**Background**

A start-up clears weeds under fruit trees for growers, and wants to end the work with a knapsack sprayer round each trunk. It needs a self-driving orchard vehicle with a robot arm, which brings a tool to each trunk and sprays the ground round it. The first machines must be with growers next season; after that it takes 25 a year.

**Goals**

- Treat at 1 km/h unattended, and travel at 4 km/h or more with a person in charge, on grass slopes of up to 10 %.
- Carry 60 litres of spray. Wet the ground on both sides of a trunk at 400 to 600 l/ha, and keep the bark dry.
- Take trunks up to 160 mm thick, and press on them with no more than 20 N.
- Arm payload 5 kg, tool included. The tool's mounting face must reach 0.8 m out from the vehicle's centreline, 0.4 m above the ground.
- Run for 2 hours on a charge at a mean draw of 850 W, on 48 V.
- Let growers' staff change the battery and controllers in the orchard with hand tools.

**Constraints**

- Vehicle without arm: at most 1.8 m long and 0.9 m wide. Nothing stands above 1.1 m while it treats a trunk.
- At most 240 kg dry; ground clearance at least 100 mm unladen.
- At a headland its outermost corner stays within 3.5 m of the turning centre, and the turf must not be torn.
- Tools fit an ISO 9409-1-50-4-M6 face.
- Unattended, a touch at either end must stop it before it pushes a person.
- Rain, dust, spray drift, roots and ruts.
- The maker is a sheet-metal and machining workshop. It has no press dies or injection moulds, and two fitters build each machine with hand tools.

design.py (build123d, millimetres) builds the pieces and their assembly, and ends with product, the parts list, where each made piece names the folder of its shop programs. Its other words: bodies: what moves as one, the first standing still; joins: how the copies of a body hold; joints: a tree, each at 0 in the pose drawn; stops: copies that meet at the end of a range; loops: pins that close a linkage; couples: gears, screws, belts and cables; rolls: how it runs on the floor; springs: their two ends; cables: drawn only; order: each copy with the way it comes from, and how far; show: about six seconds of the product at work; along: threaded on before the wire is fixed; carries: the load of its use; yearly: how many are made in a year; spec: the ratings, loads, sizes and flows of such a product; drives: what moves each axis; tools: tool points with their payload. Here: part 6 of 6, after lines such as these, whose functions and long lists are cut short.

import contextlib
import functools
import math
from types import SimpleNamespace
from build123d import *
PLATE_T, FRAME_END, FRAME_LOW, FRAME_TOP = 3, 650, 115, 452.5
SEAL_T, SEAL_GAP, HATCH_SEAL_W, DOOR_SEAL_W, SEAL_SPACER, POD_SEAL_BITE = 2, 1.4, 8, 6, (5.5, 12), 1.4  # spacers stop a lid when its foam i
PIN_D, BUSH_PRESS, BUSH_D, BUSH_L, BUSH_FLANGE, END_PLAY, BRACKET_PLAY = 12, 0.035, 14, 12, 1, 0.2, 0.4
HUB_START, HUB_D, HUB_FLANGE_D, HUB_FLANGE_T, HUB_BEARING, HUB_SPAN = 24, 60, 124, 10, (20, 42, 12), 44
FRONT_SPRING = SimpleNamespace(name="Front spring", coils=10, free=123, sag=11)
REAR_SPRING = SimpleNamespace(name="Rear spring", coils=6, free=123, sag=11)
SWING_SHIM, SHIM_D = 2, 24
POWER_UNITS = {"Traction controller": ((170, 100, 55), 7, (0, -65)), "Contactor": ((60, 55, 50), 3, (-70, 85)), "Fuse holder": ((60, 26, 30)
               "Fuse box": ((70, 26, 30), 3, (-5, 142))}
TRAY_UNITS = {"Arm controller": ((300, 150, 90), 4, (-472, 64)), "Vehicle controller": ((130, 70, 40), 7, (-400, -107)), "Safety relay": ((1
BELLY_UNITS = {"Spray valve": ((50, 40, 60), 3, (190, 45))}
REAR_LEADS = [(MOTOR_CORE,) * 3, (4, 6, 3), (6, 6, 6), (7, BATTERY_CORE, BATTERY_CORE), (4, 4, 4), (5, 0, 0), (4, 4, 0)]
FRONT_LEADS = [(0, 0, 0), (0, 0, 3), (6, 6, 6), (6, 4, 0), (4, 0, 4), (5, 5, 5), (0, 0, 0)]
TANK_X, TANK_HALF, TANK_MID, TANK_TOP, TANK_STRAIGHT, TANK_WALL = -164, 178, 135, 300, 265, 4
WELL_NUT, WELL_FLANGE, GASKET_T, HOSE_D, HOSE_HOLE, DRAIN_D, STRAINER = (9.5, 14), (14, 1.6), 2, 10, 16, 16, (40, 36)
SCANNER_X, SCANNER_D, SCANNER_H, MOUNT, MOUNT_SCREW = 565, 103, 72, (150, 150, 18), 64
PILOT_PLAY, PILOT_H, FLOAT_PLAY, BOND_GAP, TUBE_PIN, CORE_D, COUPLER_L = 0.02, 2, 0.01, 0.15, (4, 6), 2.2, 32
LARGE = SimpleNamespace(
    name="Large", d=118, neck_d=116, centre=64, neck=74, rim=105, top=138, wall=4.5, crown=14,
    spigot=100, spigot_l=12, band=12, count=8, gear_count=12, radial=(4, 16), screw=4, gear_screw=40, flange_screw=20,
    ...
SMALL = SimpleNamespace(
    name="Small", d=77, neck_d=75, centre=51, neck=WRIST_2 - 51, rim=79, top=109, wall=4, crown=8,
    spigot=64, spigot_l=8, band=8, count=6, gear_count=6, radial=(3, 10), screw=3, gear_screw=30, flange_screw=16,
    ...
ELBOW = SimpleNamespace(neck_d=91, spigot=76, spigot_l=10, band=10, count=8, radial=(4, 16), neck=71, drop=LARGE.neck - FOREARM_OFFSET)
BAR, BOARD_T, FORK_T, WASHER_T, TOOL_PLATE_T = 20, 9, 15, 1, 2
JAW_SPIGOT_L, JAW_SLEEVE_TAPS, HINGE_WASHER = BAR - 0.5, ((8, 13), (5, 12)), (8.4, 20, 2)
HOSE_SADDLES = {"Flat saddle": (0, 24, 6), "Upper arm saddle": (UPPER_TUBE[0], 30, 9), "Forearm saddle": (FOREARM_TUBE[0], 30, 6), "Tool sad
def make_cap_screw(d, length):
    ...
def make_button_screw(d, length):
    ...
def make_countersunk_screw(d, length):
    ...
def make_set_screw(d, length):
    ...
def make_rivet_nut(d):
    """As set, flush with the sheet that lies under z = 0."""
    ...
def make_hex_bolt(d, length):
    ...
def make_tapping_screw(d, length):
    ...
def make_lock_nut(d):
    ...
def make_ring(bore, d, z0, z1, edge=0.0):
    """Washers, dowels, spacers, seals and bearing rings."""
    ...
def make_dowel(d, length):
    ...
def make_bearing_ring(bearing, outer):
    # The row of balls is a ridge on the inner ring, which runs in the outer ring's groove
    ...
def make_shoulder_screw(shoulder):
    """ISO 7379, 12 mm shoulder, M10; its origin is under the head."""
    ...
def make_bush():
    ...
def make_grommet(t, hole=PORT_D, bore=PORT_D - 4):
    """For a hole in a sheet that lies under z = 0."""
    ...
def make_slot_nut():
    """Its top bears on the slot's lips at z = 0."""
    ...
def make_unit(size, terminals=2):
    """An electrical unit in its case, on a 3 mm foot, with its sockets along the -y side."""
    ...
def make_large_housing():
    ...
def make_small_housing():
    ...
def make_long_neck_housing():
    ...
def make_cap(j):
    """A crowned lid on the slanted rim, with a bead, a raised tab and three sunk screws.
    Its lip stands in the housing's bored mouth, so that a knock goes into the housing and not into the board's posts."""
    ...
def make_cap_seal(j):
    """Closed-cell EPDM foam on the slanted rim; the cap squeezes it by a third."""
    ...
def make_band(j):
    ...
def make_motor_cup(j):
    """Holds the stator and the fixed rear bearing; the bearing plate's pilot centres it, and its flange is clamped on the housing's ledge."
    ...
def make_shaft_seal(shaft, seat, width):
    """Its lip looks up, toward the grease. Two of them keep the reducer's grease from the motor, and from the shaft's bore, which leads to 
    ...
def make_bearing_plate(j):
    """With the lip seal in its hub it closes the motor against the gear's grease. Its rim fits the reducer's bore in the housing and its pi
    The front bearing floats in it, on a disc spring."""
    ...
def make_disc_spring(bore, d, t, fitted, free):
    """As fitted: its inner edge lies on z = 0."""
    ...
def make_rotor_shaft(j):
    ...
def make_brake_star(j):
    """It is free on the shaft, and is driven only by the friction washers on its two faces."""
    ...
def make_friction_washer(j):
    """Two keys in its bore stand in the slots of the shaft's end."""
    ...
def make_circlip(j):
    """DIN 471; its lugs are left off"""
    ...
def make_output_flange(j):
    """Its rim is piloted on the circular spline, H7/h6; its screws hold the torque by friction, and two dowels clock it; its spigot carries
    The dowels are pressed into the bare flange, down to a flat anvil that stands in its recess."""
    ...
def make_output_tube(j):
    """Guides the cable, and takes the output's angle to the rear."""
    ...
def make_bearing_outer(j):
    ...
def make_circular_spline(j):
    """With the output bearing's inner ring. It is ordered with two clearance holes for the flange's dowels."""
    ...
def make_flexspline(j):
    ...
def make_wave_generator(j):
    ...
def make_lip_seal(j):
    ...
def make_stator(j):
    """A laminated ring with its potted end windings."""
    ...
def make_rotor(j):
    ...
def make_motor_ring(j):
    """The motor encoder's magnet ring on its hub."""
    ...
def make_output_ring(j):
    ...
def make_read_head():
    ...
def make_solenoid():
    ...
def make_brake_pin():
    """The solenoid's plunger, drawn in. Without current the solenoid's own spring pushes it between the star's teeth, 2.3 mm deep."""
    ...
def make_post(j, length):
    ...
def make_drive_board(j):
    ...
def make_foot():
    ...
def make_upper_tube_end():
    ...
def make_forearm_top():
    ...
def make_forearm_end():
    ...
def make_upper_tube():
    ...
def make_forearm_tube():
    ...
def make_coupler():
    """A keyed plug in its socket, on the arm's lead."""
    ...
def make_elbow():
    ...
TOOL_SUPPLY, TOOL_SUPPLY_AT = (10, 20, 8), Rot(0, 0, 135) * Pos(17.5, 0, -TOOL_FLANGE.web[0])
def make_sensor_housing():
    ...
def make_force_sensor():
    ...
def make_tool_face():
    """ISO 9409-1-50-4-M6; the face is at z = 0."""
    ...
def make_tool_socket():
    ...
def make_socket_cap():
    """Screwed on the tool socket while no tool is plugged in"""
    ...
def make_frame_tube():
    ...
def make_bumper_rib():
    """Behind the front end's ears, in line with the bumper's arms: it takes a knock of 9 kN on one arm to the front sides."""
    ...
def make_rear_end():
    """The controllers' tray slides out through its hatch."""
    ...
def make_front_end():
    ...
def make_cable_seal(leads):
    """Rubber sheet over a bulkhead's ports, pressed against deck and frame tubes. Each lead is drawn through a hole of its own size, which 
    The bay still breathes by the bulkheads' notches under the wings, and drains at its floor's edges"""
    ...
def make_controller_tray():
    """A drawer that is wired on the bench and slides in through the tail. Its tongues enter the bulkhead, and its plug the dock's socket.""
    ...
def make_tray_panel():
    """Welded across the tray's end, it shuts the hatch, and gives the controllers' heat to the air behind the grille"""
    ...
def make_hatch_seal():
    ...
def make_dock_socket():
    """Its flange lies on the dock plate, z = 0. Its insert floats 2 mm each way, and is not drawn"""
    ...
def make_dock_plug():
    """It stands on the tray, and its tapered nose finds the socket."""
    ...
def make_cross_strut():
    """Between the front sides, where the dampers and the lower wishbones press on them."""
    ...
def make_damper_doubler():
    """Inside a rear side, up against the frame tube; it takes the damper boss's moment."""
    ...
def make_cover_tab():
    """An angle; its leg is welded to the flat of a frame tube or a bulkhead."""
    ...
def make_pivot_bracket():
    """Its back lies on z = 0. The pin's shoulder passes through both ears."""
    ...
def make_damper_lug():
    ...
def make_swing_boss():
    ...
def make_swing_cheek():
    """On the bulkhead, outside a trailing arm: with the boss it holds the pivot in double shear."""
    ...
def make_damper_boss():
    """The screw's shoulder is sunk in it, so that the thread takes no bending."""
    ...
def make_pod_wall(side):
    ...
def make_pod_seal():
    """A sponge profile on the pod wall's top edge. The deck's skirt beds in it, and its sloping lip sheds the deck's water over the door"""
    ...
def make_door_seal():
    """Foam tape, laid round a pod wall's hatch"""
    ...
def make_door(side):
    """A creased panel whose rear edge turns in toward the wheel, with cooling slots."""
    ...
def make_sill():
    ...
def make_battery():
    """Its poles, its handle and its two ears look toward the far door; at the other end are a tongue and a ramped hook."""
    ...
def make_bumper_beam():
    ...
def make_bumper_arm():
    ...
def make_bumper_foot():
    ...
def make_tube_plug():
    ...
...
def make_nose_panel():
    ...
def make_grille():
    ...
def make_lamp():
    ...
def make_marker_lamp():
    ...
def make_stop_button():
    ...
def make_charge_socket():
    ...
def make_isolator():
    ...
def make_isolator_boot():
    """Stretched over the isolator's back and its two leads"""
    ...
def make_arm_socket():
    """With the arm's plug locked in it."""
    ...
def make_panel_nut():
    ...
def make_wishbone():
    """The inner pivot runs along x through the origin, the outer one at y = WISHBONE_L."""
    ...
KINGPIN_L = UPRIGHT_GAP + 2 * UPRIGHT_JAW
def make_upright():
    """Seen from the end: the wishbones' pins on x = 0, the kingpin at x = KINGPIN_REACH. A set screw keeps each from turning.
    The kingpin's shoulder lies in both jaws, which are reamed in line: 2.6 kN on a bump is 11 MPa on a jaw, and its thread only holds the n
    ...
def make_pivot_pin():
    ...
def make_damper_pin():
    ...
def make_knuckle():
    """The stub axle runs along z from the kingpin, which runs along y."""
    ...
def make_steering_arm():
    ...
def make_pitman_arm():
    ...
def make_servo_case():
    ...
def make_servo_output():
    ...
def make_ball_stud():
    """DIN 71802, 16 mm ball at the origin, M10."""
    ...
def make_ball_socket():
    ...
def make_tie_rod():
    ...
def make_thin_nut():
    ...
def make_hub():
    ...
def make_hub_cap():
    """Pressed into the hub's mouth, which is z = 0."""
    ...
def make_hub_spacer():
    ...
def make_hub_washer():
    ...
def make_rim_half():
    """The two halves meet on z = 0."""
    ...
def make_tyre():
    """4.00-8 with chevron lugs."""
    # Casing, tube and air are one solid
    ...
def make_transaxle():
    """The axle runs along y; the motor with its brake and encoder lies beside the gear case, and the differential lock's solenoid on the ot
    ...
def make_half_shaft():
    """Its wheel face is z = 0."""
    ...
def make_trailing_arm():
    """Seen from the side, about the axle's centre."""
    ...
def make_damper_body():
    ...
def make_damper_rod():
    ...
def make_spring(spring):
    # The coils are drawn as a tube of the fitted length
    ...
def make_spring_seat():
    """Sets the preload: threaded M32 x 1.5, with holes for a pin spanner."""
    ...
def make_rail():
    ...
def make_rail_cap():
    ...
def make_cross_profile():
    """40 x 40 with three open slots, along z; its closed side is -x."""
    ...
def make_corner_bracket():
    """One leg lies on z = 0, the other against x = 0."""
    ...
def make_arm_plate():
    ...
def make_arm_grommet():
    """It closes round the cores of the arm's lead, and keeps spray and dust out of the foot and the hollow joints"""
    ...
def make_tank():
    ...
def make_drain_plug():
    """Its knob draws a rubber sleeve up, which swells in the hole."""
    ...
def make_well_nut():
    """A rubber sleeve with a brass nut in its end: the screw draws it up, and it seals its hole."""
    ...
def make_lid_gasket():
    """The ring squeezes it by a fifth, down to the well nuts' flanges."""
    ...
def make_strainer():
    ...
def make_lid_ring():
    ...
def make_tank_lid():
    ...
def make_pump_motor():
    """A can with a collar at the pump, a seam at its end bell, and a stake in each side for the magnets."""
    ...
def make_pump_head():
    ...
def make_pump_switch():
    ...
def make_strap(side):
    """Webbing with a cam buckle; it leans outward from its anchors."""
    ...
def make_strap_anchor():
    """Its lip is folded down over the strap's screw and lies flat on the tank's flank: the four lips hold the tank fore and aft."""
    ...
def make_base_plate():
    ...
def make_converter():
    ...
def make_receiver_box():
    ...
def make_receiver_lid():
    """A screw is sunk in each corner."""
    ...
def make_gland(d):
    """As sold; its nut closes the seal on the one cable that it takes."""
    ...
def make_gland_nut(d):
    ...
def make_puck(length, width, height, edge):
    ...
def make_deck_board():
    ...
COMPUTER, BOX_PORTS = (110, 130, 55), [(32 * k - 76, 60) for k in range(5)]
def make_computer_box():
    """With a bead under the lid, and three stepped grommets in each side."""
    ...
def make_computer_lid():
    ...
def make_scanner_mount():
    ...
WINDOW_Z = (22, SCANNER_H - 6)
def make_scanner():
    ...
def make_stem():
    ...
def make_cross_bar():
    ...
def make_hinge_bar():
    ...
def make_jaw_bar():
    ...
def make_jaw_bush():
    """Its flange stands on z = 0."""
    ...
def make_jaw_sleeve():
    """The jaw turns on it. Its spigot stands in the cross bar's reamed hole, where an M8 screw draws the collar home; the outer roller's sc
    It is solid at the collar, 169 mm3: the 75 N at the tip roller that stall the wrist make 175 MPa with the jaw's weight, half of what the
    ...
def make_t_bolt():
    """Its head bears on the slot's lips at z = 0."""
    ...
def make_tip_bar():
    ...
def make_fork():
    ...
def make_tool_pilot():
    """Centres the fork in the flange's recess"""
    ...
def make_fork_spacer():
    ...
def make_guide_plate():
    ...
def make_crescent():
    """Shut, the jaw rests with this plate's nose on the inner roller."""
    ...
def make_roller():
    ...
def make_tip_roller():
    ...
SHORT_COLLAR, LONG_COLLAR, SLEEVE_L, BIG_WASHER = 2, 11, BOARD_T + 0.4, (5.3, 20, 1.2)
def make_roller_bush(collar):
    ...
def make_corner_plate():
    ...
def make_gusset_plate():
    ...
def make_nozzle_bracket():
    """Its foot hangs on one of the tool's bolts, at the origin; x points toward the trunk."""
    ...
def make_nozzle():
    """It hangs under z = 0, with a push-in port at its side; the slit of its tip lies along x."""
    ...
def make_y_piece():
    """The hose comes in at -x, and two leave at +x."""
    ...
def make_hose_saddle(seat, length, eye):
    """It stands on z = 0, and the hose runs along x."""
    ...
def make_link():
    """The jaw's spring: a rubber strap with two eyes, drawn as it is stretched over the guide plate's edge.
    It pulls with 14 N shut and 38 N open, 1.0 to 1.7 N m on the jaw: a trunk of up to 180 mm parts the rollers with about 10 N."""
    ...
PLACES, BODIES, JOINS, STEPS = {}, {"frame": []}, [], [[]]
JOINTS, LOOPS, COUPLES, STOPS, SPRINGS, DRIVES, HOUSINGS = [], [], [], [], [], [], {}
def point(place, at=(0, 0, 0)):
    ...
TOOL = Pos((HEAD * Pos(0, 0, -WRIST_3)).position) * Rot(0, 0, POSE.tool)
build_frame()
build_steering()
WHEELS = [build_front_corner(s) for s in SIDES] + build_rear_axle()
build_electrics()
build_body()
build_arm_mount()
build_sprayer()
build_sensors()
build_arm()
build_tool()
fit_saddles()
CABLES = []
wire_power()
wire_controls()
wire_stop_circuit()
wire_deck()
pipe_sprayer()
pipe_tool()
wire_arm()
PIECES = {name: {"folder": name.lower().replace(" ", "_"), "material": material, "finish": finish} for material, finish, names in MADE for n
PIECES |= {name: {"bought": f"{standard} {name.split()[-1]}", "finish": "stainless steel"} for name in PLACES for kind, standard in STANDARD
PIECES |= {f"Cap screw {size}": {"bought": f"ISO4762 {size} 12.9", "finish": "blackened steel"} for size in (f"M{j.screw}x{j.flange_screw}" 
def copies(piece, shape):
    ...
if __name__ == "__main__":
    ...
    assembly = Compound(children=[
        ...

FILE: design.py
        *copies("Cross strut", make_cross_strut()),  # Cross strut
        *copies("Rear end", make_rear_end()),  # Rear end
        *copies("Bumper rib", make_bumper_rib()),  # Bumper rib
        *copies("Front end", make_front_end()),  # Front end
        *copies("Swing boss", make_swing_boss()),  # Swing boss
        *copies("Swing cheek", make_swing_cheek()),  # Swing cheek
        *copies("Damper doubler", make_damper_doubler()),  # Damper doubler

        *copies("Damper boss", make_damper_boss()),  # Damper boss
        *copies("Pivot bracket", make_pivot_bracket()),  # Pivot bracket
        *copies("Damper lug", make_damper_lug()),  # Damper lug
        *copies("Frame tube", make_frame_tube()),  # Frame tube
        *copies("Cover tab", make_cover_tab()),  # Cover tab
        *copies("Near pod wall", make_pod_wall(-1)),  # Near pod wall
        *copies("Far pod wall", make_pod_wall(1)),  # Far pod wall
        *copies("Rivet nut M6", make_rivet_nut(6)),  # Rivet nut M6
        *copies("Rivet nut M5", make_rivet_nut(5)),  # Rivet nut M5
        *copies("Rivet nut M4", make_rivet_nut(4)),  # Rivet nut M4
        *copies("Frame grommet", make_grommet(PLATE_T)),  # Frame grommet
        *copies("Rear cable seal", make_cable_seal(REAR_LEADS)),  # Rear cable seal
        *copies("Front cable seal", make_cable_seal(FRONT_LEADS)),  # Front cable seal
        *copies("Hatch seal", make_hatch_seal()),  # Hatch seal
        *copies("Seal spacer", make_ring(*SEAL_SPACER, 0, SEAL_GAP)),  # Seal spacer
        *copies("Pod seal", make_pod_seal()),  # Pod seal
        *copies("Door seal", make_door_seal()),  # Door seal
        *copies("Servo case", make_servo_case()),  # Servo case
        *copies("Servo output", make_servo_output()),  # Servo output
        *copies("Cap screw M6x20", make_cap_screw(6, 20)),  # Cap screw M6x20
        *copies("Pitman arm", make_pitman_arm()),  # Pitman arm
        *copies("Upright", make_upright()),  # Upright
        *copies("Knuckle", make_knuckle()),  # Knuckle
        *copies("Steering arm", make_steering_arm()),  # Steering arm
        *copies("Bush", make_bush()),  # Bush
        *copies("Shoulder screw 12x90", make_shoulder_screw(KINGPIN_L)),  # Shoulder screw 12x90
        *copies("Wishbone", make_wishbone()),  # Wishbone
        *copies("Pivot pin", make_pivot_pin()),  # Pivot pin
        *copies("Damper body", make_damper_body()),  # Damper body
        *copies("Damper rod", make_damper_rod()),  # Damper rod
        *copies("Front spring", make_spring(FRONT_SPRING)),  # Front spring
        *copies("Spring seat", make_spring_seat()),  # Spring seat
        *copies("Damper pin", make_damper_pin()),  # Damper pin
        *copies("Set screw M5x6", make_set_screw(5, 6)),  # Set screw M5x6
        *copies("Shoulder screw 12x120", make_shoulder_screw(120)),  # Shoulder screw 12x120
        *copies("Lock nut M10", make_lock_nut(10)),  # Lock nut M10
        *copies("Shoulder screw 12x30", make_shoulder_screw(30)),  # Shoulder screw 12x30
        *copies("Washer M10", make_ring(10.5, 20, 0, 2)),  # Washer M10
        *copies("Tie rod", make_tie_rod()),  # Tie rod
        *copies("Thin nut M10", make_thin_nut()),  # Thin nut M10
        *copies("Ball socket", make_ball_socket()),  # Ball socket
        *copies("Ball stud", make_ball_stud()),  # Ball stud
        *copies("Hub", make_hub()),  # Hub
        *copies("Hub bearing inner", make_bearing_ring(HUB_BEARING, False)),  # Hub bearing inner
        *copies("Hub bearing outer", make_bearing_ring(HUB_BEARING, True)),  # Hub bearing outer
        *copies("Hub spacer", make_hub_spacer()),  # Hub spacer
        *copies("Hub washer", make_hub_washer()),  # Hub washer
        *copies("Lock nut M16", make_lock_nut(16)),  # Lock nut M16
        *copies("Hub cap", make_hub_cap()),  # Hub cap
        *copies("Tyre", make_tyre()),  # Tyre
        *copies("Rim half", make_rim_half()),  # Rim half
        *copies("Hex bolt M8x16", make_hex_bolt(8, 16)),  # Hex bolt M8x16
        *copies("Lock nut M8", make_lock_nut(8)),  # Lock nut M8
        *copies("Hex bolt M10x16", make_hex_bolt(10, 16)),  # Hex bolt M10x16
        *copies("Transaxle", make_transaxle()),  # Transaxle
        *copies("Half shaft", make_half_shaft()),  # Half shaft
        *copies("Trailing arm", make_trailing_arm()),  # Trailing arm
        *copies("Cap screw M8x25", make_cap_screw(8, 25)),  # Cap screw M8x25
        *copies("Rear spring", make_spring(REAR_SPRING)),  # Rear spring
        *copies("Shoulder screw 12x50", make_shoulder_screw(50)),  # Shoulder screw 12x50
        *copies("Shim pack", make_ring(PIN_D + 0.2, SHIM_D, 0, SWING_SHIM)),  # Shim pack
        *copies("Shoulder screw 12x45", make_shoulder_screw(45)),  # Shoulder screw 12x45
        *copies("Washer M12", make_ring(13, 24, 0, 2.5)),  # Washer M12
        *copies("Isolator", make_isolator()),  # Isolator
        *copies("Isolator boot", make_isolator_boot()),  # Isolator boot
        *copies("Dock socket", make_dock_socket()),  # Dock socket
        *copies("Panel nut", make_panel_nut()),  # Panel nut
        *copies("Traction controller", make_unit(*POWER_UNITS["Traction controller"][:2])),  # Traction controller
        *copies("Contactor", make_unit(*POWER_UNITS["Contactor"][:2])),  # Contactor
        *copies("Fuse holder", make_unit(*POWER_UNITS["Fuse holder"][:2])),  # Fuse holder
        *copies("Bus bar", make_unit(*POWER_UNITS["Bus bar"][:2])),  # Bus bar
        *copies("Fuse box", make_unit(*POWER_UNITS["Fuse box"][:2])),  # Fuse box
        *copies("Cap screw M5x16", make_cap_screw(5, 16)),  # Cap screw M5x16
        *copies("Controller tray", make_controller_tray()),  # Controller tray
        *copies("Tray panel", make_tray_panel()),  # Tray panel
        *copies("Dock plug", make_dock_plug()),  # Dock plug
        *copies("Arm controller", make_unit(*TRAY_UNITS["Arm controller"][:2])),  # Arm controller
        *copies("Vehicle controller", make_unit(*TRAY_UNITS["Vehicle controller"][:2])),  # Vehicle controller
        *copies("Safety relay", make_unit(*TRAY_UNITS["Safety relay"][:2])),  # Safety relay
        *copies("Spray valve", make_unit(*BELLY_UNITS["Spray valve"][:2])),  # Spray valve
        *copies("Deck", make_deck()),  # Deck
        *copies("Tail panel", make_tail_panel()),  # Tail panel
        *copies("Nose panel", make_nose_panel()),  # Nose panel
        *copies("Tail lamp", make_lamp()),  # Tail lamp
        *copies("Headlamp", make_lamp()),  # Headlamp
        *copies("Marker lamp", make_marker_lamp()),  # Marker lamp
        *copies("Stop button", make_stop_button()),  # Stop button
        *copies("Charging socket", make_charge_socket()),  # Charging socket
        *copies("Arm socket", make_arm_socket()),  # Arm socket
        *copies("Button screw M5x12", make_button_screw(5, 12)),  # Button screw M5x12
        *copies("Battery", make_battery()),  # Battery
        *copies("Cap screw M6x16", make_cap_screw(6, 16)),  # Cap screw M6x16
        *copies("Rail", make_rail()),  # Rail
        *copies("Countersunk screw M5x20", make_countersunk_screw(5, 20)),  # Countersunk screw M5x20
        *copies("Slot nut", make_slot_nut()),  # Slot nut
        *copies("Rail cap", make_rail_cap()),  # Rail cap
        *copies("Near door", make_door(-1)),  # Near door
        *copies("Sill", make_sill()),  # Sill
        *copies("Button screw M4x12", make_button_screw(4, 12)),  # Button screw M4x12
        *copies("Far door", make_door(1)),  # Far door
        *copies("Grille", make_grille()),  # Grille
        *copies("Button screw M5x16", make_button_screw(5, 16)),  # Button screw M5x16
        *copies("Bumper beam", make_bumper_beam()),  # Bumper beam
        *copies("Bumper arm", make_bumper_arm()),  # Bumper arm
        *copies("Bumper foot", make_bumper_foot()),  # Bumper foot
        *copies("Tube plug", make_tube_plug()),  # Tube plug
        *copies("Safety edge", make_safety_edge()),  # Safety edge
        *copies("Arm plate", make_arm_plate()),  # Arm plate
        *copies("Arm grommet", make_arm_grommet()),  # Arm grommet
        *copies("Dowel 8x16", make_dowel(8, 16)),  # Dowel 8x16
        *copies("Foot", make_foot()),  # Foot
        *copies("Cap screw M8x40", make_cap_screw(8, 40)),  # Cap screw M8x40
        *copies("Cross profile", make_cross_profile()),  # Cross profile
        *copies("Corner bracket", make_corner_bracket()),  # Corner bracket
        *copies("Button screw M6x12", make_button_screw(6, 12)),  # Button screw M6x12
        *copies("Button screw M6x16", make_button_screw(6, 16)),  # Button screw M6x16
        *copies("Strap anchor", make_strap_anchor()),  # Strap anchor
        *copies("Button screw M6x10", make_button_screw(6, 10)),  # Button screw M6x10
        *copies("Tank", make_tank()),  # Tank
        *copies("Drain plug", make_drain_plug()),  # Drain plug
        *copies("Well nut", make_well_nut()),  # Well nut
        *copies("Hose grommet", make_grommet(TANK_WALL, HOSE_HOLE, HOSE_D)),  # Hose grommet
        *copies("Strainer", make_strainer()),  # Strainer
        *copies("Near strap", make_strap(-1)),  # Near strap
        *copies("Large washer M5", make_ring(*BIG_WASHER[:2], 0, BIG_WASHER[2])),  # Large washer M5
        *copies("Far strap", make_strap(1)),  # Far strap
        *copies("Lid gasket", make_lid_gasket()),  # Lid gasket
        *copies("Lid ring", make_lid_ring()),  # Lid ring
        *copies("Button screw M5x20", make_button_screw(5, 20)),  # Button screw M5x20
        *copies("Tank lid", make_tank_lid()),  # Tank lid
        *copies("Pump motor", make_pump_motor()),  # Pump motor
        *copies("Pump head", make_pump_head()),  # Pump head
        *copies("Pump switch", make_pump_switch()),  # Pump switch
        *copies("Base plate", make_base_plate()),  # Base plate
        *copies("Converter", make_converter()),  # Converter
        *copies("Cap screw M5x20", make_cap_screw(5, 20)),  # Cap screw M5x20
        *copies("Receiver box", make_receiver_box()),  # Receiver box
        *copies("Cable gland M12", make_gland(12)),  # Cable gland M12
        *copies("Cable gland M16", make_gland(16)),  # Cable gland M16
        *copies("Gland nut M12", make_gland_nut(12)),  # Gland nut M12
        *copies("Gland nut M16", make_gland_nut(16)),  # Gland nut M16
        *copies("Receiver", make_puck(80, 60, 22, 2)),  # Receiver
        *copies("Receiver lid", make_receiver_lid()),  # Receiver lid
        *copies("Antenna", make_puck(58, 58, 24, 5)),  # Antenna
        *copies("Deck board", make_deck_board()),  # Deck board
        *copies("Button screw M6x25", make_button_screw(6, 25)),  # Button screw M6x25
        *copies("Computer box", make_computer_box()),  # Computer box
        *copies("Tapping screw 4.2x19", make_tapping_screw(4.2, 19)),  # Tapping screw 4.2x19
        *copies("Computer", make_unit(COMPUTER, 5)),  # Computer
        *copies("Cap screw M5x12", make_cap_screw(5, 12)),  # Cap screw M5x12
        *copies("Computer lid", make_computer_lid()),  # Computer lid
        *copies("Scanner mount", make_scanner_mount()),  # Scanner mount
        *copies("Scanner", make_scanner()),  # Scanner
        *copies("Scanner window", make_ring(SCANNER_D - 8, SCANNER_D - 1, *WINDOW_Z)),  # Scanner window
        *copies("Large washer M6", make_ring(6.4, 25, 0, 1.6)),  # Large washer M6
        *copies("Lock nut M4", make_lock_nut(4)),  # Lock nut M4
        *copies("Large housing", make_large_housing()),  # Large housing
        *copies("Large motor cup", make_motor_cup(LARGE)),  # Large motor cup
        *copies("Large stator", make_stator(LARGE)),  # Large stator
        *copies("Large rotor shaft", make_rotor_shaft(LARGE)),  # Large rotor shaft
        *copies("Large rotor", make_rotor(LARGE)),  # Large rotor
        *copies("Large bearing inner", make_bearing_ring(LARGE.bearing, False)),  # Large bearing inner
        *copies("Large bearing outer", make_bearing_ring(LARGE.bearing, True)),  # Large bearing outer
        *copies("Large bearing plate", make_bearing_plate(LARGE)),  # Large bearing plate
        *copies("Large brake star", make_brake_star(LARGE)),  # Large brake star
        *copies("Large friction washer", make_friction_washer(LARGE)),  # Large friction washer
        *copies("Large clutch spring", make_disc_spring(*LARGE.clutch)),  # Large clutch spring
        *copies("Large circlip", make_circlip(LARGE)),  # Large circlip
        *copies("Large bearing spring", make_disc_spring(*LARGE.preload)),  # Large bearing spring
        *copies("Brake solenoid", make_solenoid()),  # Brake solenoid
        *copies("Brake pin", make_brake_pin()),  # Brake pin
        *copies("Cap screw M2x6", make_cap_screw(2, 6)),  # Cap screw M2x6
        *copies("Large motor encoder ring", make_motor_ring(LARGE)),  # Large motor encoder ring
        *copies("Large output bearing", make_bearing_outer(LARGE)),  # Large output bearing
        *copies("Large flexspline", make_flexspline(LARGE)),  # Large flexspline
        *copies("Large circular spline", make_circular_spline(LARGE)),  # Large circular spline
        *copies("Large wave generator", make_wave_generator(LARGE)),  # Large wave generator
        *copies("Cap screw M4x40", make_cap_screw(4, 40)),  # Cap screw M4x40
        *copies("Large lip seal", make_lip_seal(LARGE)),  # Large lip seal
        *copies("Large nose seal", make_shaft_seal(*LARGE.nose_seal)),  # Large nose seal
        *copies("Large motor seal", make_shaft_seal(*LARGE.motor_seal)),  # Large motor seal
        *copies("Large output flange", make_output_flange(LARGE)),  # Large output flange
        *copies("Large output tube", make_output_tube(LARGE)),  # Large output tube
        *copies("Dowel 5x16", make_dowel(*LARGE.dowel)),  # Dowel 5x16
        *copies("Cap screw M4x20", make_cap_screw(4, 20)),  # Cap screw M4x20
        *copies("Large output encoder ring", make_output_ring(LARGE)),  # Large output encoder ring
        *copies("Large long post", make_post(LARGE, LARGE.posts[0])),  # Large long post
        *copies("Large drive board", make_drive_board(LARGE)),  # Large drive board
        *copies("Read head", make_read_head()),  # Read head
        *copies("Large short post", make_post(LARGE, LARGE.posts[1])),  # Large short post
        *copies("Large cap seal", make_cap_seal(LARGE)),  # Large cap seal
        *copies("Large cap", make_cap(LARGE)),  # Large cap
        *copies("Cap screw M3x8", make_cap_screw(3, 8)),  # Cap screw M3x8
        *copies("Countersunk screw M4x16", make_countersunk_screw(4, 16)),  # Countersunk screw M4x16
        *copies("Large band", make_band(LARGE)),  # Large band
        *copies("Upper tube", make_upper_tube()),  # Upper tube
        *copies("Upper tube end", make_upper_tube_end()),  # Upper tube end
        *copies("Dowel 4x6", make_dowel(*TUBE_PIN)),  # Dowel 4x6
        *copies("Arm coupler", make_coupler()),  # Arm coupler
        *copies("Elbow", make_elbow()),  # Elbow
        *copies("Forearm tube", make_forearm_tube()),  # Forearm tube
        *copies("Forearm top", make_forearm_top()),  # Forearm top
        *copies("Forearm end", make_forearm_end()),  # Forearm end
        *copies("Elbow band", make_band(ELBOW)),  # Elbow band
        *copies("Small housing", make_small_housing()),  # Small housing
        *copies("Small motor cup", make_motor_cup(SMALL)),  # Small motor cup
        *copies("Small stator", make_stator(SMALL)),  # Small stator
        *copies("Small rotor shaft", make_rotor_shaft(SMALL)),  # Small rotor shaft
        *copies("Small rotor", make_rotor(SMALL)),  # Small rotor
        *copies("Small bearing inner", make_bearing_ring(SMALL.bearing, False)),  # Small bearing inner
        *copies("Small bearing outer", make_bearing_ring(SMALL.bearing, True)),  # Small bearing outer
        *copies("Small bearing plate", make_bearing_plate(SMALL)),  # Small bearing plate
        *copies("Small brake star", make_brake_star(SMALL)),  # Small brake star
        *copies("Small friction washer", make_friction_washer(SMALL)),  # Small friction washer
        *copies("Small clutch spring", make_disc_spring(*SMALL.clutch)),  # Small clutch spring
        *copies("Small circlip", make_circlip(SMALL)),  # Small circlip
        *copies("Small bearing spring", make_disc_spring(*SMALL.preload)),  # Small bearing spring
        *copies("Small motor encoder ring", make_motor_ring(SMALL)),  # Small motor encoder ring
        *copies("Small output bearing", make_bearing_outer(SMALL)),  # Small output bearing
        *copies("Small flexspline", make_flexspline(SMALL)),  # Small flexspline
        *copies("Small circular spline", make_circular_spline(SMALL)),  # Small circular spline
        *copies("Small wave generator", make_wave_generator(SMALL)),  # Small wave generator
        *copies("Cap screw M3x30", make_cap_screw(3, 30)),  # Cap screw M3x30
        *copies("Small lip seal", make_lip_seal(SMALL)),  # Small lip seal
        *copies("Small nose seal", make_shaft_seal(*SMALL.nose_seal)),  # Small nose seal
        *copies("Small motor seal", make_shaft_seal(*SMALL.motor_seal)),  # Small motor seal
        *copies("Small output flange", make_output_flange(SMALL)),  # Small output flange
        *copies("Small output tube", make_output_tube(SMALL)),  # Small output tube
        *copies("Dowel 3x10", make_dowel(*SMALL.dowel)),  # Dowel 3x10
        *copies("Cap screw M3x16", make_cap_screw(3, 16)),  # Cap screw M3x16
        *copies("Small output encoder ring", make_output_ring(SMALL)),  # Small output encoder ring
        *copies("Small long post", make_post(SMALL, SMALL.posts[0])),  # Small long post
        *copies("Small drive board", make_drive_board(SMALL)),  # Small drive board
        *copies("Small short post", make_post(SMALL, SMALL.posts[1])),  # Small short post
        *copies("Small cap seal", make_cap_seal(SMALL)),  # Small cap seal
        *copies("Small cap", make_cap(SMALL)),  # Small cap
        *copies("Cap screw M2.5x8", make_cap_screw(2.5, 8)),  # Cap screw M2.5x8
        *copies("Countersunk screw M3x10", make_countersunk_screw(3, 10)),  # Countersunk screw M3x10
        *copies("Small band", make_band(SMALL)),  # Small band
        *copies("Long neck housing", make_long_neck_housing()),  # Long neck housing
        *copies("Sensor housing", make_sensor_housing()),  # Sensor housing
        *copies("Tool socket", make_tool_socket()),  # Tool socket
        *copies("Socket cap", make_socket_cap()),  # Socket cap
        *copies("Tool supply", make_puck(*TOOL_SUPPLY, 0.5)),  # Tool supply
        *copies("Force sensor", make_force_sensor()),  # Force sensor
        *copies("Cap screw M4x10", make_cap_screw(4, 10)),  # Cap screw M4x10
        *copies("Tool face", make_tool_face()),  # Tool face
        *copies("Cap screw M4x12", make_cap_screw(4, 12)),  # Cap screw M4x12
        *copies("Stem", make_stem()),  # Stem
        *copies("Cross bar", make_cross_bar()),  # Cross bar
        *copies("Cap screw M5x35", make_cap_screw(5, 35)),  # Cap screw M5x35
        *copies("Fork", make_fork()),  # Fork
        *copies("Fork spacer", make_fork_spacer()),  # Fork spacer
        *copies("Cap screw M5x60", make_cap_screw(5, 60)),  # Cap screw M5x60
        *copies("Full-thread screw M5x60", make_cap_screw(5, 60)),  # Full-thread screw M5x60
        *copies("Lock nut M5", make_lock_nut(5)),  # Lock nut M5
        *copies("Guide plate", make_guide_plate()),  # Guide plate
        *copies("Cap screw M5x40", make_cap_screw(5, 40)),  # Cap screw M5x40
        *copies("Cap screw M5x50", make_cap_screw(5, 50)),  # Cap screw M5x50
        *copies("Tool pilot", make_tool_pilot()),  # Tool pilot
        *copies("Dowel 6x20", make_dowel(6, 20)),  # Dowel 6x20
        *copies("Jaw sleeve", make_jaw_sleeve()),  # Jaw sleeve
        *copies("Jaw bush", make_jaw_bush()),  # Jaw bush
        *copies("T-bolt", make_t_bolt()),  # T-bolt
        *copies("Short roller bush", make_roller_bush(SHORT_COLLAR)),  # Short roller bush
        *copies("Roller", make_roller()),  # Roller
        *copies("Washer M5", make_ring(5.3, 10, 0, WASHER_T)),  # Washer M5
        *copies("Jaw bar", make_jaw_bar()),  # Jaw bar
        *copies("Hinge bar", make_hinge_bar()),  # Hinge bar
        *copies("Tip bar", make_tip_bar()),  # Tip bar
        *copies("Corner plate", make_corner_plate()),  # Corner plate
        *copies("Cap screw M5x30", make_cap_screw(5, 30)),  # Cap screw M5x30
        *copies("Gusset plate", make_gusset_plate()),  # Gusset plate
        *copies("Crescent", make_crescent()),  # Crescent
        *copies("Long roller bush", make_roller_bush(LONG_COLLAR)),  # Long roller bush
        *copies("Tip roller", make_tip_roller()),  # Tip roller
        *copies("Cap screw M8x12", make_cap_screw(8, 12)),  # Cap screw M8x12
        *copies("Large washer M8", make_ring(*HINGE_WASHER[:2], 0, HINGE_WASHER[2])),  # Large washer M8
        *copies("Link", make_link()),  # Link
        *copies("Washer M6", make_ring(6.4, 12, 0, 1.6)),  # Washer M6
        *copies("Cap screw M6x60", make_cap_screw(6, 60)),  # Cap screw M6x60
        *copies("Nozzle bracket", make_nozzle_bracket()),  # Nozzle bracket
        *copies("Nozzle", make_nozzle()),  # Nozzle
        *copies("Y-piece", make_y_piece()),  # Y-piece
        *copies("Flat saddle", make_hose_saddle(*HOSE_SADDLES["Flat saddle"])),  # Flat saddle
        *copies("Upper arm saddle", make_hose_saddle(*HOSE_SADDLES["Upper arm saddle"])),  # Upper arm saddle
        *copies("Forearm saddle", make_hose_saddle(*HOSE_SADDLES["Forearm saddle"])),  # Forearm saddle
        *copies("Tool saddle", make_hose_saddle(*HOSE_SADDLES["Tool saddle"])),  # Tool saddle
    ])

product = {
    "name": "Orchard spraying robot with a six-axis arm",
    "yearly": 25,
    "pieces": PIECES,
    "bodies": BODIES,
    "joins": JOINS,
    "joints": JOINTS,
    "loops": LOOPS,
    "couples": COUPLES,
    "stops": STOPS,
    "springs": SPRINGS,
    "drives": DRIVES,
    # The rated 5 kg include the 2.5 kg trunk tool. With the other 2.5 kg at the flange the shoulder holds 109 N m at full reach, and has 40 N m left to speed up.
    "tools": [{"on": "Tool face-1", "at": point(TOOL), "payload_kg": 5}],
    "carries": [{"on": ["Tank-1"], "newtons": 600}],  # 60 litres
    "rolls": {"along": [1, 0, 0], "wheels": WHEELS},
    # Rails. 48 V, 80 A, in single cores of 16 mm2: battery, fuse, isolator, contactor, bus bar; the minus runs from the battery to the bus bar.
    #   From the bus bar, each fused: traction controller 60 A (two single cores of 10 mm2), arm controller 15 A (2 x 1.5 mm2), steering servo 8 A (2 x 1 mm2).
    #   The fuse box is fed behind the isolator and ahead of the contactor (6 mm2): 20 A to the converter (6 mm2), 15 A to the charging socket (2.5 mm2).
    #   Converter and charging socket each have a minus lead to the bus bar. With the isolator off, the socket is dead.
    #   24 V, 25 A: the converter's fused outputs, to the vehicle controller (10 A, 2 x 1 mm2), the computer (5 A) and the receiver (2 A).
    #   12 V and 3.3 V, 0.3 A: on each drive board, from the arm's 48 V.
    #   24 V, 0.5 A: the tool supply in the sensor housing, from the arm's 48 V, to the capped tool socket. It is off until the controller enables it.
    # Transaxle: three phases of 60 A, each a single core of 10 mm2, and a cable for encoder, brake and differential lock, from the traction controller.
    # Steering servo: own driver, brake and encoder; CAN from the traction controller's socket, which the vehicle controller feeds.
    # Data: the computer has Ethernet to the arm controller (targets out, pose and force back) and CAN to the vehicle controller.
    # Arm joints: 48 V and 0 V (1.5 mm2, 18 A) and an RS-485 pair run from the arm controller, through the socket in the deck and all six boards,
    #   to the force sensor and the tool supply. The controller holds their sum to 12.5 A, so a joint has its peak torque only at part speed.
    #   Each board drives its motor (three single cores: 1.5 mm2 for 10 A, and 14 A for seconds, on the large joints, 0.5 mm2 for 3 A on the small)
    #   and its brake solenoid, and carries both encoder heads. The servo runs on the motor's ring; the output's ring tells it the motor's turn at start.
    # Vehicle controller outputs: tail lamps, headlamps with markers, the safety relay's supply, and, through that relay's instant contacts, pump (2.5 A) and spray valve (0.3 A).
    # Stop button, both bumper edges and the traction encoder's two channels: into the safety relay. Each trip opens the contacts of pump and valve, which shuts by its spring.
    #   After the button the motors brake, and 0.5 s later the relay drops the contactor and the arm's torque. After an edge or overspeed it drops them at once.
    #   All brakes then close; at speed the arm's brake stars slip in their clutches.
    #   Unmanned, the robot works at 1 km/h and the relay trips at 0.3 m/s: 15 mm in the 50 ms until the brake bites, and 46 mm at the 0.1 g that is left down a wet 10 % slope, lie within the edge's 75 mm of overtravel.
    #   The relay allows the full 5 km/h only while a driver holds the radio's enabling switch.
    # Scanner and receiver: data and supply on the computer.
    # Spray: strainer, pump, valve with flow meter, recoil hose, two nozzles on the tool; 0.4 l/min at 3 bar, 150 minutes a tank. The lid vents the tank.
    #   From 0.3 m each nozzle wets a band of 0.24 m, within 1.5 to 1 from edge to edge: 500 l/ha at 1 km/h.
    "cables": CABLES,
    "order": STEPS[0],
    "show": [
        {"move": {"shoulder": 25, "elbow": 10, "wrist 1": -35, "steering": 20}, "seconds": 1},
        {"move": {"roll": 500, "steering": -12}, "seconds": 1.5},
        {"move": {"steering": 0, "base": -12, "wrist 2": 15, "wrist 3": -25}, "seconds": 1},
        {"move": {"shoulder": 0, "elbow": 0, "wrist 1": 0, "wrist 2": 0, "wrist 3": 0}, "seconds": 1},
        {"move": {"base": -4, "jaw": 38, "tip roller": 120}, "seconds": 0.9},
        {"move": {"base": 0, "jaw": 0, "tip roller": 200}, "seconds": 0.7}],
    "spec": {"grams": 227000, "volts": 48, "watts": 850, "run_hours": 2},
}
